Hand-over after the visit to a pipeline maintenance contractor

They change gaskets and blinds on flanged pipe, often from scaffolding, and want a hydraulic flange spreader with its hand pump built in. Hoses and separate pumps get snagged or dropped. Two tools work opposite each other, one fitter to each. We expect to sell 600 a year. Works cost should be about €1,400 each.

What the joints give us:
- The narrowest gap is 6 mm, and it is that wide only for the outer 15 mm from the rim.
- Whatever enters the joint must pass between bolts with 80 mm clear.

What they need:
- 120 kN of spreading force per tool, at any point of its travel. The crews clean and grease their tools between jobs.
- From 6 mm to at least 75 mm in no more than four settings of the tool. Between settings the crew props the joint with its own blocks, and it settles back by up to 6 mm.
- At the final opening, nothing may reach more than 80 mm inside the rim, or the new gasket will not go in.
- At most 350 N at the hand and 120 pump strokes for one setting. The scaffold leaves 500 mm from the tool's centreline for a lever.
- It must pump in any position, including upside down.
- The load must stay up when pumping stops, and be let down by hand under control. Pumping on must not overload the tool.
- 3,000 settings at full force.
- 12 kg at most, ready for use. It is carried up ladders, so it needs a carrying handle and a place to tie a lanyard.

It lives outdoors in rain and grit, and the crews fill it with ordinary mineral hydraulic oil.

# The design

**Getting 120 kN into a 6 mm gap**

No cylinder fits in 6 mm, so the force has to be made behind the joint and led in. Pivoted jaws are the first idea. With the tip 150 mm from the pivot, 120 kN is 18 kNm on each arm. At 900 MPa a 64 mm wide arm must then be 43 mm deep. The jaws also tilt: 10 mm of travel each is about 4°, so the rim would rest on an edge. Two jaws sliding on a wedge stay parallel, and I choose those.

Four settings with 6 mm lost between them need 21.75 mm each: 6 + 4 × 21.75 − 18 = 75. The slope follows from reach and pull. A shallow wedge needs a long stroke, and its point comes out ahead of the jaws. With a 35 mm seat on the widest setting, 45 mm of the 80 mm reach is left. The point starts 5 mm behind the tips, so the stroke can be 50 mm at most and the slope no less than 12.3°. A steep wedge needs more pull: at 25° and a friction of 0.1, 120 kN takes 152 kN. At 17.5° it takes 108 kN. I settle on 17.5° and a 42 mm stroke, which spreads 2 × 42 × tan 17.5° = 26.5 mm.

**Pull the jaws or push the wedge**

A ram pushing the wedge could use its whole bore. But the jaws would then have to be tied back to the cylinder by arms outside the wedge, each carrying half the thrust while its jaw slides outward. I pull the jaws up a fixed wedge instead. One rod lies on the axis, a cross pin passes through its eye and both jaws, and the wedge presses straight on the barrel's front face. The price is the rod's area.

Pressure is 700 bar. At 350 bar the 108 kN would need a 69 mm bore, against 53 mm, and mass is already tight. I take a 56 mm bore, a 28 mm rod and an 8 mm feed tube: 70 MPa × π/4 × (56² − 28² − 8²) = 126 kN. With friction of 0.1 on slopes and pin this spreads with 140 kN, or about 137 kN after seals and return spring. The barrel's hoop stress is 70 × (34.9² + 28²)/(34.9² − 28²) = 323 MPa, comfortable for hardened 42CrMo4.

The pin bends most with the jaws open. Each jaw's 63 kN then acts about 58 mm from the axis, against the rod eye's half at 8.5 mm. A 24 mm deep bar would see about 1,160 MPa, so I deepen its middle to 30 mm, which brings it to about 740 MPa.

**The first 11 millimetres**

The closed jaws are 5.7 mm thick at the tips and 5.9 mm on a level land from 7 to 11 mm. Their fingers mesh, so each can reach past the centre plane and be thicker than half the gap. Five rails on each slope run out ahead of the wedge as teeth and lie under this step from the start. Between the rails' grooves the jaw keeps its full depth. At the root that leaves 25 mm of ribs 2.85 mm high and 39 mm of web 0.59 mm high, or 94 mm². Half the pull over that is 670 MPa on average, so wedge and jaws are hardened 42CrMo4.

Further steps make 26, 44 and 64 mm. Each is at least 6 mm less than the previous setting opens. On the 64 mm step, though, the jaws stand 53 mm inside the rim and the wedge's point 37 mm further, 90 mm in all. For the last setting I therefore screw a stepped block onto each jaw, which brings a 56 mm seat right to the tip.

**Pumping in any position**

An open tank would draw air upside down. A nitrile bladder round the pump does not, and it holds about 115 cm³ for the 75 cm³ that a stroke takes.

The lever turns on a 32 mm arm. A 10 mm plunger at the longest lever allowed needs 5,500 × 32/482 = 365 N, over the limit. A 6 mm plunger needs about 170 strokes. At 8 mm it is 3,520 × 32/394 = 286 N before friction, and 75.5/0.79 = 95 strokes before oil compression. The lever unscrews. The pump's clevis swivels, so the lever can be turned to where there is room.

Oil runs through the feed tube and the hollow rod to the front of the piston. The room behind the piston is vented and holds the return spring, so the valve block's thread never carries the cylinder's force. A ball on a 3 mm seat, under a winged knob, lets the load down. A hardened cone on a 2 mm seat lifts at 700 bar against 220 N of spring. It lies inside the reservoir, where nobody can reset it casually.

**Making 600 a year**

There are 600 wedges, 1,200 jaws and 1,200 blocks, enough to pay for forging dies. Both jaws are one part, and so are both blocks. The forgings need draft and grinding stock; the ground grooves need room for the wheel to run out. Barrel, rod, piston, valve block and pump housing are turned and drilled from bar. The rod is ground and hard chromed, with a lip wiper against grit.

The cost aim decides the valves: 6 mm bearing balls on seats reamed and coined in the steel, not bought cartridges. It also gives a sand-cast aluminium handle, and a strap eye and link cut flat by laser. Reservoir shell and knob are aluminium to save mass. Balls, nitrile O-rings, back-up rings, wiper, copper washers, standard screws, dowel pins, clips and nuts are bought.

**Putting it together**

The valve block comes first, with its release and overload valves. Standing nose up, it takes the feed tube, retainer, strap eye and return spring. The finished cylinder is pressed down over the spring and screwed on, which clamps the strap eye. The pump housing follows, and the overload valve is set by gauge while it can still be reached. Then come bladder, shell, plunger, clevis and lever socket. Handle, neck ring and wedge slide on from the front, followed by shoes, jaws, pull pin and blocks. Filling, bleeding, greasing and a load test finish it.

**Check against the brief**

- Force, 120 kN: met by calculation with greased slopes, about 137 kN. At a friction of 0.15 it drops to about 116 kN, just short, so the grease matters. The friction of the loaded slopes has to be measured before release; if it comes near 0.15, the piston needs more area.
- 6 mm gap, 15 mm deep: met, 5.9 mm at the thickest and 11 mm deep. For full force the first step must be at least 8 mm in. At 7 mm I expect local yielding, and only the fitter's care prevents it. That stays open: the jaws must get a stronger first step, as no stop can keep a fitter from pushing them in too little.
- 80 mm between bolts: met, the wedge is 72 mm wide.
- 75 mm in four settings: met, 82.5 mm on the blocks.
- 80 mm reach at the final opening: met, 35 + 37 = 72 mm with the blocks pushed home.
- 350 N: 286 N before friction, to be tested. 120 strokes: I estimate 106 at full pressure, to be tested.
- Lever within 500 mm: met, 412 mm.
- Any position: provided for by the bladder, to be tested.
- Holding, lowering and overload: to be tested. The overload valve's tightness rests on hand coining and lapping, so every one goes on a test stand.
- 3,000 settings: to be tested. I estimate 5,000 for the jaws, at the rear corners of their pin windows and the first step's root, and 10,000 for the rod, whose fillet and thread relief peak close to yield. The jaws are wearing parts.
- 12 kg: missed. I estimate 15.3 kg with blocks and lever, rounded up to 16 kg for the parts that carry it; most of it is the steel of head and cylinder. The whole tool, valve block and pump included, must lose at least 3.3 kg before release, with stress and life worked out again wherever steel comes off. The model doesn't have this reduction yet: it still shows the tool at its full mass.
- Handle and lanyard: both are there, a turning loop handle and the strap eye. Whether the 3 mm eye holds the tool when it falls on its lanyard isn't shown and has to be worked out.
- Rain, grit and mineral oil: served by wiper, nitrile and finishes, to be tested. The 3 mm vents behind the piston and in the reservoir shell are still open to both rain and grit, and need water-repellent filters.
- €1,400: not costed. The shared jaws and blocks, coined ball seats, sand casting and laser-cut parts serve it.

design.py (build123d, millimetres) builds the pieces and their assembly, and ends with product, the parts list, where each made piece names the folder of its shop programs. Its other words: bodies: what moves as one, the first standing still; joins: how the copies of a body hold; joints: a tree, each at 0 in the pose drawn; holds_by: the pair that keeps a setting, or hand, or load; lifted: off the floor for this move; stops: copies that meet at the end of a range; loops: pins that close a linkage; springs: their two ends; order: each copy with the way it comes from, and how far; show: about six seconds of the product at work; along: threaded on before the wire is fixed; beside: lies by the product; yearly: how many are made in a year; spec: the ratings, loads, sizes and flows of such a product. Part 1 of 2:

FILE: design.py
"""Hydraulic flange spreader, 14 t, with a built-in hand pump: a pulling cylinder draws two stepped jaws up a fixed wedge."""
from functools import cache
from math import asin, cos, pi, radians, sin, sqrt, tan

from build123d import *


# ---- Head. x runs back from the nose, y is the way of spreading, z = 0 is the tool's axis.
ANGLE, APEX = 17.5, 11.5  # each slope, and where the two would meet
STROKE = 42  # 26 mm of spread
SIN, COS, TAN = (f(radians(ANGLE)) for f in (sin, cos, tan))
SLOPE = Plane((APEX, 0, 0), (COS, SIN, 0), (-SIN, COS, 0))  # u along the slope, v down, n out of the wedge
HALF_TURN = Rot(180, 0, 0)  # from one side of the head to the other

WEDGE_H, WEDGE_END, TIP_U = 72, 187, 2.5
FORGE_DRAFT, FORGE_STOCK, FORGE_R = 4, 1.5, 2
HUMP_H, HUMP_X, HUMP_MARGIN, HUMP_LEAN, HUMP_BACK = 10, 115, 11, 57, 30
AXIS_Z = WEDGE_H / 2 + HUMP_H
NECK_D, NECK_END = 76, 251
SPINE = [(16, 172, 68, 245, 58), (45, 176, 51, 236, 28)]  # height, then x and width of its front and rear
CHANNEL = [(40, 188, 32, 250, 9), (47, 184, 39, 250, 15)]
STRIPE_W, STRIPE_DEPTH, STRIPE_X = 4, 0.5, (26, 112)
OIL_X, OIL_D = 85, 6
GREASE_U, GREASE_W, GREASE_DEPTH = (52, (OIL_X - APEX) * COS), 6, 0.8  # a cross hole, wide enough to deburr through, and a groove lead grease from the oil hole down each slope
GREASE_WAYS = [dict(at=(OIL_X - GREASE_U[1] * TAN * SIN, k * GREASE_U[1] * SIN, 0), along=(SIN, -k * COS, 0), d=GREASE_W - 1, depth=GREASE_U[1] * TAN) for k in (-1, 1)]
EYE_BORE_D, EYE_BORE_X = 47, 95
SLOT_W, SLOT_R, SLOT_U, SLOT_DEPTH, RUNOUT_DEPTH = 30, 6.5, (82, 178), 39, 16  # way of the pull pin
GUIDE_U, GUIDE_W, GUIDE_LIP, GUIDE_H, GUIDE_R = 78, 42, 3.5, 4, 14  # T-slot for the guide shoe

JAW_W, JAW_T, JAW_U, JAW_EDGE, ROOT_R = 64, 14, 153, 2, 1
TAIL_R, TAIL_NOTCH, TAIL_NOTCH_R = 5, 3, 10
STEPS = [(0, 2.95), (17, 13), (35, 22), (53, 32)]  # where each step begins, and its half thickness
TIP_HALF, LAND_X, RAMP_X, RAMP_ANGLE, RAMP_R = 2.85, 7, 11.5, 20, 3  # the first step thins a little toward its tip, has a level land, and deepens in a ramp at its root
FINGER_PITCH, FINGER_W, FINGER_COUNT = 12.9, 6, 5
FINGERS = [(k - 1.75) * FINGER_PITCH for k in range(FINGER_COUNT)]
GAPS, FINGER_GAP = [-v for v in FINGERS], FINGER_PITCH - FINGER_W
# Five rails stand on each slope and run out ahead of the wedge as teeth. They guide the jaws, and lie under the first step
# from the start of the stroke. Between the rails' grooves the step keeps its depth: these ribs take the slope's drag
RAIL_H, RAIL_W, RAIL_EDGE, RAIL_BLUNT = 2.25, 7.5, 0.5, 1
RAILS = [(k - FINGER_COUNT // 2) * FINGER_PITCH for k in range(FINGER_COUNT)]
RAIL_APEX, RAIL_U = APEX - RAIL_H / SIN, (RAIL_BLUNT - RAIL_H / TAN, 50)
GROOVE_W, GROOVE_U, RIB_PLAY = RAIL_W + 0.3, RAIL_U[1] + 15, 0.1  # in the jaw, with a run-out for the grinding wheel
GAP_X, GAP_R = RAIL_APEX + 0.8, 1.5  # where the gaps for the other jaw's fingers end
LANE_W, LANE_R, LANE_DEPTH, LANE_U = FINGER_PITCH - RAIL_W, 2.1, 0.3, RAIL_U[1] + 3  # beside the rails the slope is relieved, so that they bear alone
LANES = [*((v + FINGER_PITCH / 2, LANE_W) for v in RAILS[:-1]), *((k * (RAILS[-1] + RAIL_W / 2 + LANE_W), 2 * LANE_W) for k in (-1, 1))]  # middle and width
TAIL_X = APEX + (STEPS[-1][1] - JAW_T / COS) / TAN
PIN_X, PIN_W, PIN_H, PIN_HALF, PIN_EDGE, PIN_PLAY = 125, 24, 28, 62, 2, 0.3
PIN_BELLY, BELLY_FLAT, BELLY_END, BELLY_R = 6, 18, 38, 12  # the pin is deeper where it bends most
PIN_GRIP_D, PIN_GRIP_DEPTH = 4, 1
PIN_GRIPS = [(0, k * (PIN_HALF + (PIN_GRIP_D / 2 - PIN_GRIP_DEPTH) / COS)) for k in (-1, 1)]
DIMPLE_D, DIMPLE_DEPTH = 6, 1  # seat of the set screw
CORNER_D = 6
CORNERS = [(PIN_X + i * (PIN_W / 2 - 1), k * (PIN_H / 2 - 1)) for i in (-1, 1) for k in (-1, 1)]
GUIDE_SCREW_U, CSK_D, M6_CLEAR = 98, 13.6, 6.6
SHOE_L, SHOE_PLAY, SHOE_LIFT = 11, 0.2, 0.1

BLOCK_W, BLOCK_L, BLOCK_NOSE, BLOCK_BACK, BLOCK_PLAY = 60, 71, 28, 41, 0.2
RISERS = [x - BLOCK_PLAY for x, _ in STEPS[1:]]
HOOK_Y, HOOK_L, HOOK_W, HOOK_R, HOOK_CUTTER = (14.3, 18), 2.5, 42, 8, 20  # a tongue in a slot of the second riser keeps the block from tipping off
TONGUE_PLAY = 0.2  # above and below: tongue and slot stay as hardened
TONGUE_Y, TONGUE_RUN = (HOOK_Y[0] + TONGUE_PLAY, HOOK_Y[1] - TONGUE_PLAY), sqrt(HOOK_R**2 - (HOOK_R - HOOK_L)**2)
BLOCK_RELIEF = 4  # chamfers that clear the jaw's tail and the root of its first step
# The block bears on the land of the jaw's first step with its toe, on the second step under its nose, and on the third under its screw.
# In each piece these three seats are ground in one holding.
SEAT_STOCK, HEEL_GAP = 0.1, 0.3  # left for grinding; the block's heel stands clear of the top step
BLOCK_TREADS = [*(y for _, y in STEPS[:-1]), STEPS[-1][1] + HEEL_GAP]
BLOCK_TOE, BLOCK_HEEL = (x - rise * tan(radians(60)) for x, rise in ((RISERS[0], BLOCK_RELIEF), (BLOCK_L, BLOCK_RELIEF - HEEL_GAP)))
BLOCK_SCREW_X, BLOCK_SINK_D, BLOCK_SINK = 43.5, 15, 2
GRIP_X, GRIP_W, GRIP_L, GRIP_DEPTH = 61, 12, 42, 5
RECESS_Y, RECESS_W, RECESS_L, RECESS_R, RECESS_DEPTH = 16, 13, 48, 3.5, 1

# ---- Cylinder. Turned outlines are rows (from, to, diameter, chamfer at from, chamfer at to; a negative one is a radius).
# Grooves are (from, width, diameter) and threads (diameter, pitch, from, to), all along the piece's own x.
BORE, ROD_D, TUBE_D, FIT, BACKUP_T = 56, 28, 8, 0.06, 1.4
BARREL_X, BARREL_L, BARREL_D, FRONT_WALL = 196, 98, 70, 18
BARREL_THREAD = (60, 1.5, 84, BARREL_L)
BARREL_OUT = [(0, BARREL_L, BARREL_D - 0.2, 1, 0.5)]
BARREL_IN = [(0, 4, 31.5, 1.5, 0), (4, FRONT_WALL, ROD_D, 0, 0), (FRONT_WALL, 81, BORE, 0, 1.25), (81, BARREL_L, 58.5, 0, 1)]  # the mouth takes the rod's fillet
BARREL_RELIEF, WIPER_GROOVE, ROD_GROOVE, FRICTION_GROOVE = (81, 3, 60.4), (4, 3.15, 34), (9.5, 5.4, 33), (75, 2.65, 66.7)
BARREL_HOLES = [dict(at=(0, k * 28, 0), along=(1, 0, 0), d=6, depth=6) for k in (-1, 1)]  # for a face spanner
KEEPER_X, KEEPER_D, KEEPER_L = BARREL_X + 8, 8, 8  # retaining screw under the neck
KEEPER_GROOVE = (KEEPER_X - BARREL_X - (KEEPER_D + 0.3) / 2, KEEPER_D + 0.3, 66)  # runs all round: the head is turned in line with the knob, then locked
KEEPER_HOLE = dict(at=(KEEPER_X, 0, -CHANNEL[0][0]), along=(0, 0, 1), d=6.8, depth=11, tap=KEEPER_D, tap_depth=8.5)
WEDGE_HOLES = [dict(at=(OIL_X, 0, WEDGE_H / 2), along=(0, 0, -1), d=OIL_D, depth=(WEDGE_H + GREASE_W) / 2), *GREASE_WAYS, KEEPER_HOLE]

EYE_D, EYE_T, EYE_FRONT, EYE_R = 46, 34, 28, 3.2  # the rod's origin is the pull pin's
WINDOW = (-(PIN_W + PIN_PLAY) / 2, (PIN_W + PIN_PLAY) / 2 + PIN_BELLY)
EYE_BACK, PISTON_X = BARREL_X - STROKE - PIN_X, BARREL_X + FRONT_WALL
ROD_THREAD, ROD_L, ROD_FILLET, CHROME = (26, 1.5, 100.5, 115), 119, 3, 0.02  # the stem is hard chromed, and runs into the eye in a ground, bare fillet
ROD_OUT = [(-EYE_FRONT, EYE_BACK, EYE_D, 2, 0.5), (EYE_BACK, 97.5, ROD_D - FIT - 2 * CHROME, 0, 1), (97.5, 115, 26, 0, 1.25), (115, ROD_L, 23.5, 0, 0.5)]
ROD_RELIEF, ROD_BORE_D, ROD_BORE_L = (97.5, 3, 23.8), 9, 48
ROD_PORT = dict(at=(91, 0, -ROD_D / 2), along=(0, 0, 1), d=3, depth=12, countersink=4.4)
SET_SCREW_D, KEY_HOLE_D = 5, 7

PISTON_T, PISTON_L, PISTON_FLOOR, PISTON_THREAD = 13, 40, 30, (26, 1.5, 9, 27.7)
PISTON_OUT = [(0, PISTON_T, BORE - FIT, 0.5, 0.5), (PISTON_T, PISTON_L, 36, 0, 1)]
PISTON_IN = [(0, 4, 36, 0.5, 0), (4, 9, ROD_D, 0.3, 0), (9, PISTON_FLOOR, 24.5, 0, 0), (PISTON_FLOOR, PISTON_L, TUBE_D, 0, 0.5)]  # centred on the rod's stem
PISTON_GROOVE, TUBE_GROOVE, PISTON_HEX = (3.5, 6, 50), (33, 4, 11.3), (32, 10)

# The feed tube floats: it has a like seal at each end, so the oil gives it no thrust, and only a loose clip keeps it in the block
TUBE_L, TUBE_BORE, RETAINER = 79, 4, (9, 48, 1.5)  # the retainer lies over the clip, under the return spring: bore, diameter, thickness
TUBE_OUT, TUBE_CLIP_GROOVE = [(0, TUBE_L, TUBE_D - FIT, 0.8, 0.8)], (69.9, 0.8, 6)  # DIN 6799 6

RING_L, RING_D = 6.5, 79
RING_OUT, RING_IN = [(0, RING_L, RING_D, -3, 0)], [(0, RING_L, BARREL_D, 0.3, 0)]
STRAP_T, STRAP_D, STRAP_BORE, STRAP_TAB, STRAP_TOP, STRAP_WINDOW, STRAP_R = 3, 84, 60.6, 31, 65, (22, 14), 4
STRAP_X = BARREL_X + BARREL_L

COLLAR_D, COLLAR_L, HANDLE_DROOP, CAST_DRAFT, CAST_STOCK = 85, 35.5, 3.5, 1.5, 2  # the handle's origin is its collar's rear face
LOOP_AT, LOOP_SPAN, LOOP_ANGLE, LOOP_W, LOOP_WALL, LOOP_H, LOOP_R = (-96, -112), 90, 13, 47, 5, 24, 2.2  # clears the open jaws all round
LUG_H, LUG_BLEND, COLLAR_LEAD_IN = 15, 2, 1
LUG = [(-32, -36), (-32, -50), (-52, -86), (-34, -100), (-1, -56), (-1, -36)]

# ---- Valve block and pump
BODY_X, BODY_D, BODY_SEAM, BODY_STEP, BODY_L = STRAP_X + STRAP_T, 78, 38, 44, 66
BODY_NOSE, BODY_THREAD, BODY_RELIEF = -27, (60, 1.5, -16, -6), (-6, 3, 57.6)  # the nose centres the block in the cylinder's bore
SHELL_BORE, BLADDER_D, BEAD_GROOVE = 72, 64, (BODY_STEP, 8.5, 62)
BODY_OUT = [(BODY_NOSE, -16, BORE - 0.04, 1, 0), (-16, 0, BODY_THREAD[0], 1, 0), (0, BODY_SEAM, BODY_D, 0.5, 0.3), (BODY_SEAM, BODY_STEP, SHELL_BORE - 0.1, 0, 0.5),
            (BODY_STEP, BODY_L, BLADDER_D, 0, 1.5)]
POCKET_D, POCKET_X, TUBE_FLOOR, PUMP_FLOOR, VALVE_X = 49, 13, 23, 44, 27
BODY_FRONT = [(BODY_NOSE, POCKET_X, POCKET_D, 0.5, 0), (POCKET_X, 14.2, 13, 0, 0), (14.2, TUBE_FLOOR, TUBE_D, 0.5, 0)]
TUBE_PORT_GROOVE, PUMP_PORT = (16.3, *TUBE_GROOVE[1:]), (20, 1.5, PUMP_FLOOR + 3, BODY_L)
BALL_D, SEAT_D, CHAMBER_D, GLAND_D, CHECK_LIFT, NEST_D, NEST_L = 6, 4, 8.5, 12, 1.5, 4.5, 5
SEAT = dict(d=SEAT_D - 0.2, ream=SEAT_D)  # each ball's seat is reamed, and coined with the ball at assembly
WAY_D, TRANSFER_R, RETURN_D, RETURN_R, GALLERY_R = 4.5, 6.5, 5, 19, 30
RELEASE_DEPTH, RELEASE_SEAT_D, RELEASE_GLAND, PORT_GLAND = 24.5, 3, 8, 6  # 500 N on the ball hold 700 bar
# The overload valve lies in the block's rear face, out of reach inside the bladder. It is set by a gauge in the gauge port.
# It holds the load metal on metal: the seat is left at 30 HRC, reamed, coined round with its hardened cone and lapped to it
OVERLOAD_R, OVERLOAD_FLOOR, OVERLOAD_D, OVERLOAD_LIFT, FINE_D, FINE_PITCH = 20, 34, 2, 1, 12, 1
SEAT_WASHER, SEAT_DISC, HOLLOW_L, HOLLOW_KEY = (6.2, 9.9, 1), (OVERLOAD_D, 10.9, 3), 5, 5  # bore, diameter, thickness; one hollow screw clamps the seat at 16 Nm, one sets the spring
OVERLOAD_X = OVERLOAD_FLOOR + SEAT_WASHER[2] + SEAT_DISC[2]
HOLLOW_OUT, HOLLOW_THREAD = [(0, HOLLOW_L, FINE_D, 0.6, 0.6)], (FINE_D, FINE_PITCH, 0, HOLLOW_L)
GAUGE_D, GAUGE_DEPTH, GAUGE_PLUG_L = 12, 12.5, 10  # the M12 x 1 gauge port is shut by a ball: a set screw at 10 Nm seats it with 4 kN against 0.9 kN of oil
POINT = 1 / tan(radians(59))  # height of a drill's point for each millimetre of radius
BALL_RISE, BALL_NEST = sqrt(BALL_D**2 - SEAT_D**2) / 2, sqrt(BALL_D**2 - NEST_D**2) / 2
RELEASE_FLOOR, RELEASE_SEAT_R = BODY_D / 2 - RELEASE_GLAND, BODY_D / 2 - RELEASE_DEPTH - (CHAMBER_D - RELEASE_SEAT_D) / 2 * POINT
GAUGE_BALL_R = BODY_D / 2 - GAUGE_DEPTH - (GAUGE_D - FINE_PITCH - SEAT_D) / 2 * POINT + BALL_RISE
OUTLET_BALL_X = PUMP_FLOOR + BALL_NEST + CHECK_LIFT

KNOB_D, KNOB_H, KNOB_SET = 19, 14, 218
KNOB_SHUT, KNOB_TURN = -60, 180  # past shut, the wing has 70 degrees (0.3 mm) left for tightening and wear before it meets the stop pin from behind
WING_L, WING_W, WING_H, WING_R, FLUTE_D, FLUTE_R, FLUTES = 24, 7, 8, 3.2, 4, 10.7, range(60, 301, 40)
KNOB_POCKET, KNOB_SCREW = (7.1, 1.6, 7.2), (4.5, 8, 4)  # square, its corner and depth; hole, counterbore, its depth
STOP_R, STOP_D, STOP_L, STOP_Z = 13, 4, 16, 29  # pin that keeps the release screw from being turned out
STOP_ANGLE = radians(KNOB_SET + KNOB_TURN) + asin((WING_W + STOP_D) / 2 / STOP_R)
STOP_AT = (VALVE_X + STOP_R * cos(STOP_ANGLE), STOP_R * sin(STOP_ANGLE))


def radial(y, z, gland):
    """A sealed M10 port of the block, on the side (y, z), with its way to the bladder."""
    port = dict(at=(VALVE_X, y * BODY_D / 2, z * BODY_D / 2), along=(0, -y, -z))
    return [dict(at=(BODY_L, y * RETURN_R, z * RETURN_R), along=(-1, 0, 0), d=RETURN_D, depth=BODY_L - VALVE_X - 2),
            dict(port, d=GLAND_D - 0.2, depth=gland, ream=GLAND_D, countersink=GLAND_D + 2), dict(port, d=CHAMBER_D, depth=RELEASE_DEPTH, tap=10, tap_depth=22)]


BODY_HOLES = [
    *radial(0, 1, RELEASE_GLAND), *radial(1, 0, PORT_GLAND),
    dict(at=(VALVE_X, 0, RELEASE_FLOOR), along=(0, 0, -1), d=RELEASE_SEAT_D - 0.1, depth=RELEASE_FLOOR - 4, ream=RELEASE_SEAT_D),  # release seat; the drill's 10 mm collet nut goes into the gland
    dict(at=(VALVE_X, 0, -BODY_D / 2), along=(0, 0, 1), d=GAUGE_D - FINE_PITCH, depth=GAUGE_DEPTH, tap=GAUGE_D, pitch=FINE_PITCH, tap_depth=GAUGE_DEPTH - 1.5 * FINE_PITCH),  # gauge port
    dict(SEAT, at=(VALVE_X, 0, -GALLERY_R), along=(0, 0, 1), depth=GALLERY_R + 4),  # pressure gallery and the seat of the gauge port's ball; the drill's collet nut goes into the port
    dict(at=(BODY_L, 0, -OVERLOAD_R), along=(-1, 0, 0), d=WAY_D, depth=BODY_L - VALVE_X),  # to the overload valve
    dict(at=(TUBE_FLOOR, 0, 0), along=(1, 0, 0), d=WAY_D, depth=VALVE_X - TUBE_FLOOR),  # to the feed tube
    dict(at=(BODY_L, 0, TRANSFER_R), along=(-1, 0, 0), d=WAY_D, depth=BODY_L - VALVE_X),  # from the outlet valve
    dict(at=(POCKET_X / 2, 0, -BODY_D / 2), along=(0, 0, 1), d=3, depth=16),  # vent of the spring's room
    dict(at=(BODY_SEAM / 2, BODY_D / 2 / sqrt(2), -BODY_D / 2 / sqrt(2)), along=(0, -1, 1), d=8, depth=7),  # for a pin spanner
    dict(at=(*STOP_AT, BODY_D / 2), along=(0, 0, -1), d=STOP_D - 0.2, depth=BODY_D / 2 - STOP_Z + 1, ream=STOP_D - 0.03)]

RELEASE_THREAD, RELEASE_SHOULDER, RELEASE_L, RELEASE_FLATS = (10, 1.5, 1.5, 12), 22, 29, 7  # the stem is square: the knob goes on where it has 70 to 160 degrees left past shut
RELEASE_OUT = [(0, 1.5, 6, 0, 0), (1.5, 14.65, 10, 1, 0), (14.65, RELEASE_SHOULDER, GLAND_D - FIT, 0.3, 0.3), (RELEASE_SHOULDER, RELEASE_L, 8.5, 0, 0.5)]
RELEASE_BALL_R = RELEASE_SEAT_R + sqrt(BALL_D**2 - RELEASE_SEAT_D**2) / 2 - KNOB_SHUT / 360 * RELEASE_THREAD[1]
RELEASE_GROOVES, RELEASE_TAP, RELEASE_CORE = [(12, 2.65, 7.8), (16, 2, 9.6)], (4, 0.7, RELEASE_L - 8.5, RELEASE_L), 10.5
PORT_L, PORT_SHOULDER, PORT_THREAD, PORT_KEY = 16.5, 12.15, (10, 1.5, 0, 9.5), (5, 4)
PORT_OUT, PORT_GROOVES = [(0, PORT_SHOULDER, 10, 1, 0), (PORT_SHOULDER, PORT_L, GLAND_D - FIT, 0.3, 0.5)], [(PORT_THREAD[3], 2.65, 7.8), (13.2, 2, 9.6)]
FILL_R = BODY_D / 2 - PORT_GLAND - PORT_SHOULDER - 0.12  # the fill screw is tightened on its shoulder
CONE_TIP, CONE_FLANGE, CONE_L, CONE_STEM_D, CONE_D = 0.6, (5.5, 6.5), 13, 4, 10  # 60 degree overload cone, from its line of contact

# Springs: wire, outside diameter, active coils, free length, fitted length
RETURN_SPRING = (4.5, 47.5, 5, 106, BODY_X + POCKET_X - RETAINER[2] - PISTON_X - PISTON_T)  # free length after presetting
CHECK_SPRING = (0.3, 3.9, 8, 6.8, round(NEST_L + BALL_NEST + CHECK_LIFT - sqrt(BALL_D**2 - 3.3**2) / 2, 2))  # opens at 0.15 bar
OVERLOAD_SPRING = (2, 10.5, 4, 19.8, 16.5)  # set to open at 700 bar
SETTING_X = OVERLOAD_X + CONE_FLANGE[1] + OVERLOAD_SPRING[4]

WASHER_T = 1.5
PUMP_X, PUMP_D, PUMP_L, TAIL_D, TAIL = BODY_X + BODY_L + WASHER_T, 32, 122.5, 24, (66, 112.5)
NECK_GROOVE = (46.5, 9.5, 27.8)  # holds the bladder's neck
PUMP_THREADS = [(20, 1.5, -17, -3), (30, 1.5, 56, TAIL[0]), (20, 1.5, 115, PUMP_L)]
PUMP_OUT = [(-22, -17, 18, 0.5, 0), (-17, 0, 20, 1, 0), (0, NECK_GROOVE[0], PUMP_D, 0.5, 0.3), (NECK_GROOVE[0], TAIL[0], 30, 0, 1), (*TAIL, TAIL_D - FIT, 0, 0.5),
            (TAIL[1], PUMP_L, 20, 0, 1)]
PUMP_RELIEFS = [(-3, 3, 17.8), (TAIL[1], 2.5, 17.8)]
PLUNGER_D, PLUNGER_BORE_L, FLANGE_D, FLANGE_L, FLANGE_BORE_L, LEAD_IN_D = 8, 104, 14.5, 5, 47, 9.5  # the plunger runs up to the valves, so that the pump clears itself of air
PUMP_WAY_D, PUMP_WAY_X = PLUNGER_D - 0.2, 15.5  # the pilot hole of the plunger's bore runs on to the valves
LEAD_IN_X = PUMP_L - FLANGE_BORE_L - (FLANGE_D - 0.25 - LEAD_IN_D) / 2 * POINT
END_PINS = [(108, 0, k * (PLUNGER_D + STOP_D + 0.4) / 2) for k in (-1, 1)]  # end the plunger's back stroke; the clevis shuts them in
END_PIN_HOLES = [dict(at=(x, -TAIL_D / 2, z), along=(0, 1, 0), d=STOP_D + 0.1, depth=TAIL_D) for x, _, z in END_PINS]
PUMP_FLATS, INLET_X, INLET_DEPTH = (27, 20), 10, 18  # across and along; the upper flat seats the inlet plug
OUTLET_FLOOR = BODY_X + OUTLET_BALL_X + BALL_RISE - PUMP_X - (CHAMBER_D - SEAT_D) / 2 * POINT

INLET_BALL_Z = PUMP_FLATS[0] / 2 - INLET_DEPTH - (9 - SEAT_D) / 2 * POINT + BALL_RISE

PUMP_HOLES = [
    dict(at=(INLET_X, 0, PUMP_FLATS[0] / 2), along=(0, 0, -1), d=9, depth=INLET_DEPTH, tap=10, pitch=1, tap_depth=12.5),
    dict(SEAT, at=(INLET_X, 0, PUMP_FLATS[0] / 2), along=(0, 0, -1), depth=PUMP_FLATS[0] + 2)]
PLUG_AF, PLUG_H, PLUG_Z, PLUG_THREAD, PLUG_RELIEF = 14, 5, PUMP_FLATS[0] / 2 + 1, (10, 1, -11.6, -1.6), (-1.6, 1.6, 8.5)
PLUG_NOSE = INLET_BALL_Z + CHECK_LIFT + BALL_NEST - PLUG_Z
PLUG_OUT = [(PLUG_NOSE, PLUG_THREAD[2], 7, 0.3, 0), (PLUG_THREAD[2], 0, 10, 0.7, 0)]

SHELL_X, SHELL_L, SHELL_FLOOR = BODY_X + BODY_SEAM, 95, 78
SHELL_NUT = (30, 45, 7)  # DIN 981 KM6: the shell is pushed straight over the bladder's beads and clamped by this nut
SHELL_OUT = [(0, SHELL_L, BODY_D, 0.3, -3)]
SHELL_IN = [(0, 15, SHELL_BORE, 1.2, 0), (15, SHELL_FLOOR, 70, 1, 0), (SHELL_FLOOR, 85, 35, 1.2, 0), (85, SHELL_L - SHELL_NUT[2], 30.25, 0, 0),
            (SHELL_L - SHELL_NUT[2], SHELL_L, 56, 0, 0.5)]
SHELL_HOLES = [dict(at=(SHELL_L, 0, 31), along=(-1, 0, 0), d=3, depth=19)]  # air vent
BLADDER_WALL, BLADDER_L = 1.5, 77
BLADDER_OUT = [(0, 8, SHELL_BORE + 1.2, -2, -2), (8, 71.5, BLADDER_D + 2 * BLADDER_WALL, 0, -7.5), (71.5, BLADDER_L, 36, 0, -1.5)]
BLADDER_IN = [(0, 8, BEAD_GROOVE[2] - 0.6, 0, 0), (8, 70, BLADDER_D, 0, -6), (70, BLADDER_L, NECK_GROOVE[2] - 0.6, 0, 0)]

# ---- Lever
CLEVIS_X, CLEVIS_L, CLEVIS_D, CLEVIS_ROOF, CLEVIS_BLEND = PUMP_X + TAIL[0] + 0.25, 46, 36, 19.5, 8.5
LEVER_X, LEVER_ARM, LEVER_SWING, PIVOT_D = 508, 32, 30, 8
SOCKET_W, SOCKET_TOP, SOCKET_FOOT, FORK_W, FORK_TOP = 22, 59, 44, 10.4, 12
SOCKET_BORE, SOCKET_THREAD = (15.5, 32), (10, 1.5)  # the ground bore takes the lever's bending; the M10 thread below it only keeps the lever in
SOCKET_RELIEF = (16, 1.5)  # for the grinding wheel, at the bore's floor
LINK_W, LINK_T, LINK_HOLE, CLEVIS_R = 20, 10, 6, 14
CLEVIS_PIN = CLEVIS_L - CLEVIS_R
LINK_L = LEVER_X - CLEVIS_X - CLEVIS_PIN
PUMP_STROKE = LEVER_ARM * sin(radians(LEVER_SWING)) - LINK_L + sqrt(LINK_L**2 - (LEVER_ARM * (1 - cos(radians(LEVER_SWING))))**2)
HEAD_D, HEAD_BACK, HEAD_SHOULDER, HEAD_X = 17, 8, 17.5, PUMP_X + PUMP_L - LEVER_X  # the plunger's origin is its eye
PLUNGER_TIP, FLANGE_X = HEAD_X - PLUNGER_BORE_L + 2, PUMP_X + END_PINS[0][0] - STOP_D / 2 - PUMP_STROKE - LEVER_X
PLUNGER_OUT = [(PLUNGER_TIP, FLANGE_X - FLANGE_L, PLUNGER_D - 0.04, 0.8, 0), (FLANGE_X - FLANGE_L, FLANGE_X, FLANGE_D - 0.1, 0.5, 0),
               (FLANGE_X, HEAD_X, PLUNGER_D, 0, 0), (HEAD_X, HEAD_BACK, HEAD_D, 0, 0.5)]
PLUNGER_GROOVE = (PLUNGER_TIP + 3, 3.15, 5.6)
LEVER_D, LEVER_L, LEVER_STUD, LEVER_GRIP, LEVER_AT = 16, 395, 10, 100, (140, 165)
LEVER_SHANK = LEVER_STUD + SOCKET_BORE[1] + 10  # ground to here
LEVER_OUT = [(0, LEVER_STUD, SOCKET_THREAD[0], 1, 0), (LEVER_STUD, LEVER_SHANK, SOCKET_BORE[0] - 0.03, 1.5, 0), (LEVER_SHANK, LEVER_L, LEVER_D, 0, 1.5)]
LEVER_THREAD, LEVER_RELIEF = (*SOCKET_THREAD, 0, LEVER_STUD - 3), (LEVER_STUD - 3, 3, 7.8)
CLIP_Y, CLIP_T = SOCKET_W / 2 + 0.15, 0.7
PIVOT_OUT = [(-14.5, 14.5, PIVOT_D - 0.04, 0.5, 0.5)]
PIVOT_GROOVES = [(CLIP_Y, 0.8, 6), (-CLIP_Y - 0.8, 0.8, 6)]  # DIN 6799 6

LOW, HIGH = (Align.CENTER, Align.CENTER, Align.MIN), (Align.CENTER, Align.CENTER, Align.MAX)
SIDE = Plane((0, 0, 0), (1, 0, 0), (0, 1, 0))  # looks along the way of spreading


def slope(x):
    """Half the wedge's thickness at x."""
    return (x - APEX) * TAN


def on_slope(u, n=0):
    return APEX + u * COS - n * SIN, u * SIN + n * COS


def nearest(sketch, points):
    return [sketch.vertices().sort_by_distance((*point, 0))[0] for point in points]


def contour(rows, bore=False):
    """Corners (x, radius, arc that leads to it) of a turned outline. A bore's chamfers open its mouths; radii always round the void or solid that the rows describe."""
    points = []
    for x0, x1, d, a, b in rows:
        drop = lambda c: abs(c) * (-1 if bore and c > 0 else 1)
        for point in (x0, d / 2 - drop(a), 0), (x0 + abs(a), d / 2, max(-a, 0)), (x1 - abs(b), d / 2, 0), (x1, d / 2 - drop(b), max(-b, 0)):
            if not points or point[:2] != points[-1][:2]:
                points.append(point)
    return points


def spin(rows, mode=Mode.ADD):
    """Revolves rows about x: as a solid, or as a bore with Mode.SUBTRACT."""
    points = contour(rows, mode == Mode.SUBTRACT)
    points = [(points[0][0], 0, 0), *points, (points[-1][0], 0, 0), (points[0][0], 0, 0)]
    with BuildSketch(mode=Mode.PRIVATE) as section:
        with BuildLine():
            for a, b in zip(points, points[1:]):
                RadiusArc(a[:2], b[:2], b[2]) if b[2] else Line(a[:2], b[:2])
        make_face()
    revolve(section.face(), Axis.X, mode=mode)


def bore(x0, x1, d):
    spin([(min(x0, x1), max(x0, x1), d, 0, 0)], Mode.SUBTRACT)


def grooves(*rows, inside=False):
    for x, width, d in rows:
        if inside:
            bore(x, x + width, d)
        else:
            with BuildSketch(Plane.YZ.offset(x), mode=Mode.PRIVATE) as ring:
                Circle(d)
                Circle(d / 2, mode=Mode.SUBTRACT)
            extrude(Plane.YZ.offset(x) * ring.sketch_local, width, mode=Mode.SUBTRACT)


def round_relief(x, width, d):
    """A thread relief with a half-round floor."""
    with BuildSketch(mode=Mode.PRIVATE) as section:
        with Locations((x + width / 2, d)):
            SlotOverall(d, width, 90)
    revolve(section.face(), Axis.X, mode=Mode.SUBTRACT)


def drill(at, along, d, depth, ream=0, tap=0, tap_depth=0, pitch=None, countersink=0):
    """A drilled hole with its point; reamed, tapped or countersunk if so listed."""
    with Locations(Plane(at, z_dir=along)):
        Cylinder((ream or d) / 2, depth, align=LOW, mode=Mode.SUBTRACT)
        if tap:
            Cylinder(tap / 2, tap_depth, align=LOW, mode=Mode.SUBTRACT)
        if countersink:
            Cone(countersink / 2, 0, countersink / 2, align=LOW, mode=Mode.SUBTRACT)
        with Locations((0, 0, depth)):
            Cone(d / 2, 0, d / 2 * POINT, align=LOW, mode=Mode.SUBTRACT)


def pocket(plane, x0, x1, y, width, radius, depth, top=0):
    """A milled pocket from x0 to x1, sunk into the plane."""
    with BuildSketch(mode=Mode.PRIVATE) as outline:
        with Locations(((x0 + x1) / 2, y)):
            if radius == width / 2:
                SlotOverall(x1 - x0, width)
            else:
                RectangleRounded(x1 - x0, width, radius) if radius else Rectangle(x1 - x0, width)
    extrude(plane.offset(-depth) * outline.sketch, depth + top, plane.z_dir, mode=Mode.SUBTRACT)


def flats(across, x0, x1, plane=SIDE):
    for side in (plane, Plane(HALF_TURN * plane.location)):
        pocket(side.offset(across), x0, x1, 0, 2 * across + 20, 0, across / 2)


def countersink(plane):
    """For an ISO 10642 M6 screw."""
    with Locations(plane):
        CounterSinkHole(M6_CLEAR / 2, CSK_D / 2, 25, counter_sink_angle=90)


@cache
def wedge_forging():
    """The wedge as it leaves the dies: humps and neck finished, stock on the slopes, the tip and the neck's end."""
    lean = WEDGE_H / 2 * tan(radians(FORGE_DRAFT))
    tip, end, spare = RAIL_APEX + RAIL_BLUNT - FORGE_STOCK - lean, WEDGE_END + lean, (FORGE_STOCK + lean) / COS
    with BuildPart() as humped:
        with BuildSketch(Plane.XY.offset(WEDGE_H / 2)):
            front, back = (HUMP_X, slope(HUMP_X) - HUMP_MARGIN), (NECK_END, slope(NECK_END) - HUMP_MARGIN)
            Polygon((front[0], -front[1]), (back[0], -back[1]), back, front, align=None)
        extrude(amount=HUMP_H, taper=HUMP_LEAN)
        split(bisect_by=Plane((WEDGE_END, 0, WEDGE_H / 2), z_dir=(-1, 0, -tan(radians(HUMP_BACK)))))
        with BuildSketch() as plan:
            Polygon((tip, -spare), (end, -slope(end) - spare), (end, slope(end) + spare), (tip, spare), align=None)
            fillet(plan.vertices(), lean + FORGE_R + 0.3)
        extrude(amount=WEDGE_H / 2, taper=FORGE_DRAFT)
        fillet(humped.edges().filter_by(lambda e: e.bounding_box().min.Z > 1), FORGE_R)
    with BuildPart() as forging:
        for rows, mode in (SPINE, Mode.ADD), (CHANNEL, Mode.SUBTRACT):
            for z, x0, w0, x1, w1 in rows:
                with BuildSketch(Plane.XY.offset(z)) as level:
                    Polygon((x0, -w0 / 2), (x1, -w1 / 2), (x1, w1 / 2), (x0, w0 / 2), align=None)
                    fillet(level.vertices(), FORGE_R * 1.5)
            ridge = loft(ruled=True, mode=Mode.PRIVATE)
            floor = ridge.faces().sort_by(Axis.Z)[0]
            add(ridge if mode == Mode.ADD else ridge.solid().fillet(FORGE_R, floor.edges()), mode=mode)
        add(humped.part)
        mirror(about=Plane.XY)
        with BuildSketch(Plane.XZ):
            far, r = NECK_END + FORGE_STOCK, NECK_D / 2 + 1
            Polygon((SPINE[0][1], -r), (far, -r), (far + r * tan(radians(FORGE_DRAFT)), 0), (far, r), (SPINE[0][1], r), align=None)
        drafted = extrude(amount=NECK_D, both=True, mode=Mode.PRIVATE)
        add(drafted & Solid.make_cylinder(NECK_D / 2, 2 * NECK_END, Plane.YZ))
    return forging.part


def wedge_rails():
    """The rails of both slopes, which meet in the teeth."""
    with BuildPart(mode=Mode.PRIVATE) as rails:
        with BuildSketch(Plane.YZ.offset(RAIL_U[0])) as section:
            with Locations(*[(v, RAIL_H) for v in RAILS]):
                Rectangle(RAIL_W, RAIL_U[1], align=(Align.CENTER, Align.MAX))
            chamfer(section.vertices().group_by(Axis.Y)[-1], RAIL_EDGE)
        extrude(amount=RAIL_U[1] - RAIL_U[0])
    return (SLOPE * rails.part) & (HALF_TURN * (SLOPE * rails.part))


def make_wedge():
    with BuildPart() as wedge:
        add(wedge_forging())
        split(bisect_by=Plane.YZ.offset(NECK_END), keep=Keep.BOTTOM)
        spin([(EYE_BORE_X, BARREL_X, EYE_BORE_D, 0, 0), (BARREL_X, NECK_END, BARREL_D, 0, 0)], Mode.SUBTRACT)
        for turn in Location(), HALF_TURN:
            face, top = Plane(turn * SLOPE.location), Plane(turn * Pos(0, 0, WEDGE_H / 2))
            split(bisect_by=face, keep=Keep.BOTTOM)
            for v, width in LANES:
                pocket(face, -20, LANE_U, v, width, LANE_R, LANE_DEPTH)
                pocket(face, -20, TIP_U, v, width, LANE_R, TIP_U)
            pocket(face, GREASE_U[0], GREASE_U[1] + GREASE_W / 2, 0, GREASE_W, GREASE_W / 2, GREASE_DEPTH)
            pocket(face, *SLOT_U, 0, SLOT_W, SLOT_R, SLOT_DEPTH)
            pocket(face, SLOT_U[1] - SLOT_W, NECK_END, 0, SLOT_W, 0, RUNOUT_DEPTH)
            pocket(face.offset(-GUIDE_LIP), GUIDE_U, NECK_END, 0, GUIDE_W, GUIDE_R, GUIDE_H)
            pocket(top, *STRIPE_X, 0, STRIPE_W, STRIPE_W / 2, STRIPE_DEPTH, top=1)
        add(wedge_rails())
        for hole in WEDGE_HOLES:
            drill(**hole)
        with Locations((PIN_X, 0, 0)):
            Cylinder(KEY_HOLE_D / 2, AXIS_Z, align=HIGH, mode=Mode.SUBTRACT)
    return wedge.part


def jaw_side():
    treads = [(x, y) for (x0, y), x1 in zip(STEPS, [*(s[0] for s in STEPS[1:]), TAIL_X]) for x in (x0, x1)]
    riser, heel = treads[1]
    ramp = (riser, heel + (riser - RAMP_X) * tan(radians(RAMP_ANGLE))), (RAMP_X, heel)
    ribs = [(x + RIB_PLAY / TAN, RIB_PLAY) for x in (RAIL_APEX, APEX)]
    with BuildSketch(mode=Mode.PRIVATE) as side:
        Polygon((0, TIP_HALF), (0, -RAIL_APEX * TAN), *ribs, on_slope(JAW_U), on_slope(JAW_U, JAW_T), *treads[:1:-1], *ramp, (LAND_X, heel), align=None)
        fillet(nearest(side, ramp), RAMP_R)
        fillet(nearest(side, treads[3:-1:2]), ROOT_R)
        chamfer(side.vertices().sort_by(Axis.Y)[-1], JAW_EDGE)
    return side.sketch


def jaw_grooves():
    with BuildPart(mode=Mode.PRIVATE) as grooves:
        with BuildSketch(Plane.XY.offset(RAIL_H)):
            with Locations(*[(0, v) for v in RAILS]):
                SlotOverall(2 * GROOVE_U, GROOVE_W)
        extrude(amount=-2 * RAIL_H)
        fillet(grooves.edges().group_by(Axis.Z)[-1], RAIL_EDGE)
    return SLOPE * grooves.part


def make_jaw():
    with BuildPart() as jaw:
        extrude(jaw_side(), JAW_W / 2, both=True)
        with BuildSketch(SLOPE):  # the tail's round corners and its notch
            RectangleRounded(2 * JAW_U, JAW_W, TAIL_R)
            with Locations((JAW_U - TAIL_NOTCH + TAIL_NOTCH_R, 0)):
                Circle(TAIL_NOTCH_R, mode=Mode.SUBTRACT)
        extrude(amount=JAW_W, both=True, mode=Mode.INTERSECT)
        add(jaw_grooves(), mode=Mode.SUBTRACT)
        for v in GAPS:  # for the other jaw's fingers
            pocket(SIDE.offset(STEPS[2][1]), -GAP_X, GAP_X, v, FINGER_GAP, GAP_R, 2 * STEPS[2][1])
        pocket(Plane((STEPS[2][0] + HOOK_L - HOOK_CUTTER / 2, HOOK_Y[1], 0), (0, 0, 1), (0, 1, 0)), -(HOOK_W + HOOK_CUTTER) / 2, (HOOK_W + HOOK_CUTTER) / 2, 0,
               HOOK_CUTTER, HOOK_CUTTER / 2, HOOK_Y[1] - HOOK_Y[0])
        pocket(SIDE.offset(2 * PIN_HALF), PIN_X - (PIN_W + PIN_PLAY) / 2, PIN_X + (PIN_W + PIN_PLAY) / 2, 0, PIN_H + PIN_PLAY, 0, 2 * PIN_HALF)
        with Locations(SIDE), Locations(*CORNERS):
            Hole(CORNER_D / 2)
        with Locations(SIDE), Locations((BLOCK_SCREW_X, 0)):
            Hole(6 / 2)
        countersink(Plane(SLOPE.location * Pos(GUIDE_SCREW_U, 0, JAW_T)))
    return jaw.part


def block_side():
    seats = [(x, y) for y, x0, x1 in zip(BLOCK_TREADS, [0, *RISERS], [*RISERS, BLOCK_HEEL]) for x in (x0, x1)]
    (x, y), (low, high) = seats[3], TONGUE_Y
    tongue = (x - ROOT_R, y), (x - ROOT_R, low), (x + HOOK_L, low), (x + HOOK_L, high), (x, high)
    with BuildSketch(mode=Mode.PRIVATE) as side:
        Polygon(seats[0], (BLOCK_TOE, STEPS[0][1]), (RISERS[0], STEPS[0][1] + BLOCK_RELIEF), seats[2], *tongue, *seats[4:], (BLOCK_L, STEPS[-1][1] + BLOCK_RELIEF),
                (BLOCK_L, BLOCK_BACK), (STEPS[2][0], BLOCK_BACK), (STEPS[2][0], BLOCK_NOSE), (0, BLOCK_NOSE), align=None)
        chamfer(nearest(side, [seats[5]]), ROOT_R)
        fillet(nearest(side, [(STEPS[2][0], BLOCK_NOSE)]), ROOT_R)
    return side.sketch


def make_stepped_block():
    with BuildPart() as block:
        extrude(block_side(), BLOCK_W / 2, both=True)
        for k in -1, 1:  # ends of the tongue
            pocket(SIDE.offset(HOOK_Y[1]), RISERS[1], BLOCK_L, k * (HOOK_W / 2 + TONGUE_RUN - HOOK_R + BLOCK_W / 2), BLOCK_W, HOOK_R, HOOK_Y[1])
        with Locations(SIDE.offset(BLOCK_BACK)), Locations((BLOCK_SCREW_X, 0)):
            Hole(BLOCK_SINK_D / 2, BLOCK_SINK)
        countersink(Plane(SIDE.location * Pos(BLOCK_SCREW_X, 0, BLOCK_BACK - BLOCK_SINK)))
        pocket(Plane((GRIP_X, BLOCK_BACK, 0), (0, 0, 1), (0, 1, 0)), -GRIP_L / 2, GRIP_L / 2, 0, GRIP_W, GRIP_W / 2, GRIP_DEPTH)
        pocket(Plane((0, RECESS_Y, 0), (0, 0, 1), (-1, 0, 0)), -RECESS_L / 2, RECESS_L / 2, 0, RECESS_W, RECESS_R, RECESS_DEPTH)
    return block.part


def make_guide_shoe():
    """T-nut that is screwed to the jaw and slides in the wedge"""
    with BuildPart() as shoe:
        Box(SHOE_L, SLOT_W - 2 * SHOE_PLAY, GUIDE_LIP + SHOE_LIFT, align=HIGH)
        with Locations((0, 0, -GUIDE_LIP - SHOE_LIFT)):
            Box(SHOE_L, GUIDE_W - 1, GUIDE_H - SHOE_LIFT - SHOE_PLAY, align=HIGH)
        fillet(shoe.edges().filter_by(Axis.Z).filter_by(lambda e: abs(e.center().Y) > SLOT_W / 2), 2)
        Hole(6 / 2)
    return shoe.part


def pin_plan():
    """The pull pin's ends lie parallel to the jaws."""
    with BuildSketch(mode=Mode.PRIVATE) as plan:
        half = [(PIN_W / 2 + PIN_BELLY, BELLY_FLAT), (PIN_W / 2, BELLY_END), *((x, PIN_HALF + x * TAN) for x in (PIN_W / 2, -PIN_W / 2))]
        Polygon(*half, *((x, -y) for x, y in half[::-1]), align=None)
        fillet(plan.vertices().filter_by(lambda v: abs(v.Y) > BELLY_END + 1), PIN_EDGE + 0.5)
        fillet(plan.vertices().filter_by(lambda v: abs(v.Y) < BELLY_END + 1), BELLY_R)
    return plan.sketch


def make_pull_pin():
    with BuildPart() as pin:
        extrude(pin_plan(), PIN_H / 2, both=True)
        chamfer(pin.edges().filter_by(Plane.XY), PIN_EDGE)
        with Locations(*PIN_GRIPS):
            Hole(PIN_GRIP_D / 2)
        with Locations((0, 0, -PIN_H / 2)):
            Cylinder(DIMPLE_D / 2, DIMPLE_DEPTH, align=LOW, mode=Mode.SUBTRACT)
    return pin.part


def make_barrel():
    with BuildPart() as barrel:
        spin(BARREL_OUT)
        spin(BARREL_IN, Mode.SUBTRACT)
        bore(*BARREL_THREAD[2:], BARREL_THREAD[0])
        grooves(BARREL_RELIEF, WIPER_GROOVE, ROD_GROOVE, inside=True)
        grooves(FRICTION_GROOVE, KEEPER_GROOVE)
        for hole in BARREL_HOLES:
            drill(**hole)
    return barrel.part

def make_pull_rod():
    with BuildPart() as rod:
        spin(ROD_OUT)
        fillet(rod.edges().filter_by_position(Axis.X, EYE_BACK - 0.1, EYE_BACK + 0.1).sort_by(SortBy.RADIUS)[0], ROD_FILLET)
        round_relief(*ROD_RELIEF)
        drill((ROD_L, 0, 0), (-1, 0, 0), ROD_BORE_D, ROD_BORE_L)
        flats(EYE_T, -EYE_FRONT, EYE_BACK)
        pocket(SIDE.offset(EYE_T), *WINDOW, 0, PIN_H + PIN_PLAY, EYE_R, 2 * EYE_T)
        Cylinder(SET_SCREW_D / 2, EYE_D, align=HIGH, mode=Mode.SUBTRACT)
        drill(**ROD_PORT)
    return rod.part


def make_piston():
    with BuildPart() as piston:
        spin(PISTON_OUT)
        spin(PISTON_IN, Mode.SUBTRACT)
        bore(*PISTON_THREAD[2:], PISTON_THREAD[0])
        grooves(PISTON_GROOVE)
        grooves(TUBE_GROOVE, inside=True)
        with BuildSketch(Plane.YZ.offset(PISTON_L)):  # for a socket wrench
            Circle(BORE / 2)
            RegularPolygon(PISTON_HEX[0] / 2, 6, major_radius=False, mode=Mode.SUBTRACT)
        extrude(amount=-PISTON_HEX[1], mode=Mode.SUBTRACT)
    return piston.part


def hex_socket(x, across, depth):
    with BuildSketch(mode=Mode.PRIVATE) as hexagon:
        RegularPolygon(across / 2, 6, major_radius=False)
    extrude(Plane.YZ.offset(x) * hexagon.sketch, depth, (1, 0, 0), mode=Mode.SUBTRACT)


def make_feed_tube():
    with BuildPart() as tube:
        spin(TUBE_OUT)
        bore(0, TUBE_L, TUBE_BORE)
        grooves(TUBE_CLIP_GROOVE)
    return tube.part


def make_neck_ring():
    with BuildPart() as ring:
        spin(RING_OUT)
        spin(RING_IN, Mode.SUBTRACT)
    return ring.part


def make_strap_eye():
    with BuildPart() as eye:
        with BuildSketch() as flat:
            Circle(STRAP_D / 2)
            Rectangle(STRAP_TAB, STRAP_TOP, align=(Align.CENTER, Align.MIN))
            fillet(flat.vertices().filter_by(lambda v: v.Y > 1), STRAP_R)
            Circle(STRAP_BORE / 2, mode=Mode.SUBTRACT)
            with Locations((0, STRAP_TOP - (STRAP_TAB - STRAP_WINDOW[0] + STRAP_WINDOW[1]) / 2)):
                RectangleRounded(*STRAP_WINDOW, STRAP_R / 2, mode=Mode.SUBTRACT)
        extrude(amount=STRAP_T)
    return eye.part


@cache
def handle_casting():
    """Loop, lug and solid collar with their draft, parted at z = 0; stock on the collar's rear face."""
    lean = COLLAR_D / 2 * tan(radians(CAST_DRAFT))
    with BuildPart() as casting:
        with BuildSketch():
            Polygon(*LUG, align=None)
        extrude(amount=LUG_H / 2, taper=CAST_DRAFT)
        fillet(casting.faces().sort_by(Axis.Z)[-1].edges(), LOOP_R)
        with BuildSketch():
            with Locations(LOOP_AT):
                SlotCenterToCenter(LOOP_SPAN, LOOP_W, LOOP_ANGLE)
        extrude(amount=LOOP_H / 2, taper=CAST_DRAFT)
        with BuildSketch(Plane.XY.offset(LOOP_H / 2)):
            with Locations(LOOP_AT):
                SlotCenterToCenter(LOOP_SPAN, LOOP_W - 2 * LOOP_WALL, LOOP_ANGLE)
        extrude(amount=-LOOP_H / 2, taper=CAST_DRAFT + 0.5, mode=Mode.SUBTRACT)
        fillet(casting.faces().sort_by(Axis.Z)[-1].edges(), LOOP_R)
        fillet(casting.edges().filter_by(GeomType.CIRCLE).filter_by_position(Axis.Z, LUG_H / 2 - 0.1, LUG_H / 2 + 0.1).sort_by(SortBy.LENGTH)[-1], LUG_BLEND)
        mirror(about=Plane.XY)
        with BuildSketch(Plane.XZ):
            r = COLLAR_D / 2
            Polygon((-COLLAR_L, 0), (lean - COLLAR_L, -r - 1), (CAST_STOCK, -r - 1), (CAST_STOCK + lean, 0), (CAST_STOCK, r + 1), (lean - COLLAR_L, r + 1), align=None)
        drafted = extrude(amount=COLLAR_D, both=True, mode=Mode.PRIVATE)
        add(drafted & Solid.make_cylinder(r, 4 * COLLAR_L, Plane.YZ.offset(-2 * COLLAR_L)))
        fillet(casting.edges().filter_by(Axis.X).filter_by(lambda e: -r < e.center().Y < 0), LUG_BLEND)
    return casting.part


def make_handle():
    with BuildPart() as handle:
        add(handle_casting())
        split(bisect_by=Plane.YZ, keep=Keep.BOTTOM)
        spin([(-COLLAR_L - 1, 0, BARREL_D, 0, COLLAR_LEAD_IN)], Mode.SUBTRACT)
    return handle.part


def make_valve_block():
    with BuildPart() as body:
        spin(BODY_OUT)
        grooves(BODY_RELIEF, BEAD_GROOVE)
        spin(BODY_FRONT, Mode.SUBTRACT)
        grooves(TUBE_PORT_GROOVE, inside=True)
        spin([(PUMP_FLOOR - NEST_L, PUMP_FLOOR, NEST_D, 0, 0), (PUMP_FLOOR, BODY_L, 18.5, 0, 0)], Mode.SUBTRACT)
        bore(*PUMP_PORT[2:], PUMP_PORT[0])
        with Locations(Plane((BODY_L, 0, -OVERLOAD_R), z_dir=(1, 0, 0))):
            CounterBoreHole((FINE_D - FINE_PITCH) / 2, FINE_D / 2, BODY_L - OVERLOAD_FLOOR - 2 * FINE_PITCH, BODY_L - OVERLOAD_FLOOR)
        for hole in BODY_HOLES:
            drill(**hole)
    return body.part


def make_release_screw():
    with BuildPart() as screw:
        spin(RELEASE_OUT)
        grooves(*RELEASE_GROOVES)
        for plane in SIDE, Plane.XY:
            flats(RELEASE_FLATS, RELEASE_SHOULDER, RELEASE_L, plane)
        drill((RELEASE_L, 0, 0), (-1, 0, 0), 3.3, RELEASE_CORE, tap=RELEASE_TAP[0], tap_depth=RELEASE_L - RELEASE_TAP[2])
    return screw.part


def knob_plan(blend=WING_R):
    with BuildSketch(mode=Mode.PRIVATE) as plan:
        Circle(KNOB_D / 2)
        Rectangle(WING_L, WING_W, align=(Align.MIN, Align.CENTER))
        fillet(plan.vertices().filter_by(lambda v: 1 < v.X < WING_L), blend)
        fillet(plan.vertices().group_by(Axis.X)[-1], 1)
    return plan.sketch


def make_knob():
    with BuildPart() as knob:
        extrude(knob_plan(), KNOB_H)
        with BuildSketch(Plane.XZ):
            Polygon((KNOB_D / 2, KNOB_H), (KNOB_D / 2 + KNOB_H - WING_H, WING_H), (WING_L, WING_H), (WING_L, KNOB_H), align=None)
        extrude(amount=KNOB_D, both=True, mode=Mode.SUBTRACT)
        with Locations(*[Rot(0, 0, a) * Pos(FLUTE_R, 0) for a in FLUTES]):
            Hole(FLUTE_D / 2)
        width, corner, depth = KNOB_POCKET
        pocket(Plane(HALF_TURN), -width / 2, width / 2, 0, width, corner, depth)
        with Locations((0, 0, KNOB_H)):
            CounterBoreHole(KNOB_SCREW[0] / 2, KNOB_SCREW[1] / 2, KNOB_SCREW[2])
    return knob.part


def make_port_screw():
    """Closes the fill port"""
    with BuildPart() as screw:
        spin(PORT_OUT)
        grooves(*PORT_GROOVES)
        drill((PORT_L, 0, 0), (-1, 0, 0), PORT_KEY[0] + 0.1, PORT_KEY[1] + 1)
        hex_socket(PORT_L - PORT_KEY[1], *PORT_KEY)
    return screw.part


def make_hollow_screw():
    with BuildPart() as screw:
        spin(HOLLOW_OUT)
        bore(0, HOLLOW_L, HOLLOW_KEY + 0.1)
        hex_socket(0, HOLLOW_KEY, HOLLOW_L)
    return screw.part


def make_overload_seat():
    with BuildPart() as seat:
        spin([(0, SEAT_DISC[2], SEAT_DISC[1], 0, 0)])
        bore(0, SEAT_DISC[2], SEAT_DISC[0])
    return seat.part


def make_tube_retainer():
    return make_ring(*RETAINER)


CONE_OUT = [((d - OVERLOAD_D) / 2 / tan(radians(30)), d / 2) for d in (CONE_TIP, CONE_STEM_D)]
CONE_OUT += [(CONE_FLANGE[0], CONE_STEM_D / 2), *((x, CONE_D / 2) for x in CONE_FLANGE), (CONE_FLANGE[1], CONE_STEM_D / 2), (CONE_L, CONE_STEM_D / 2)]


def make_overload_cone():
    with BuildPart() as cone:
        with BuildSketch():
            Polygon((CONE_L, 0), *CONE_OUT[::-1], (CONE_OUT[0][0], 0), align=None)
        revolve(axis=Axis.X)
    return cone.part


def make_pump_housing():
    with BuildPart() as housing:
        spin(PUMP_OUT)
        grooves(*PUMP_RELIEFS, NECK_GROOVE)
        flats(PUMP_FLATS[0], 0, PUMP_FLATS[1], Plane.XY)
        nose = PUMP_OUT[0][0]
        drill((nose, 0, 0), (1, 0, 0), CHAMBER_D, OUTLET_FLOOR - nose)
        drill((nose, 0, 0), (1, 0, 0), depth=PUMP_WAY_X - nose, **SEAT)
        drill((PUMP_L, 0, 0), (-1, 0, 0), PUMP_WAY_D, PUMP_L - PUMP_WAY_X)
        bore(PUMP_L - PLUNGER_BORE_L, PUMP_L, PLUNGER_D)
        drill((PUMP_L, 0, 0), (-1, 0, 0), FLANGE_D - 0.25, FLANGE_BORE_L, ream=FLANGE_D)
        with Locations(Plane((LEAD_IN_X, 0, 0), z_dir=(-1, 0, 0))):
            Cone(LEAD_IN_D / 2, 0, LEAD_IN_D / 2, align=LOW, mode=Mode.SUBTRACT)
        for hole in END_PIN_HOLES + PUMP_HOLES:
            drill(**hole)
    return housing.part


def make_inlet_plug():
    with BuildPart() as plug:
        with BuildSketch(Plane.YZ):
            RegularPolygon(PLUG_AF / 2, 6, major_radius=False)
        extrude(amount=PLUG_H)
        spin(PLUG_OUT)
        grooves(PLUG_RELIEF)
        bore(PLUG_NOSE, PLUG_NOSE + NEST_L, NEST_D)
    return plug.part


def make_shell():
    with BuildPart() as shell:
        spin(SHELL_OUT)
        spin(SHELL_IN, Mode.SUBTRACT)
        for hole in SHELL_HOLES:
            drill(**hole)
    return shell.part


def make_bladder():
    with BuildPart() as bladder:
        spin(BLADDER_OUT)
        spin(BLADDER_IN, Mode.SUBTRACT)
    return bladder.part


def make_plunger():
    with BuildPart() as plunger:
        spin(PLUNGER_OUT)
        grooves(PLUNGER_GROOVE)
        flats(LINK_T, -HEAD_SHOULDER, HEAD_BACK)
        with Locations(SIDE):
            Hole(PIVOT_D / 2)
    return plunger.part


def clevis_end():
    with BuildSketch(mode=Mode.PRIVATE) as end:
        Circle(CLEVIS_D / 2)
        Rectangle(SOCKET_W, LEVER_ARM + CLEVIS_R, align=(Align.CENTER, Align.MAX))
        fillet(end.vertices().filter_by(lambda v: -CLEVIS_ROOF < v.Y < -1), CLEVIS_BLEND)
    return end.sketch
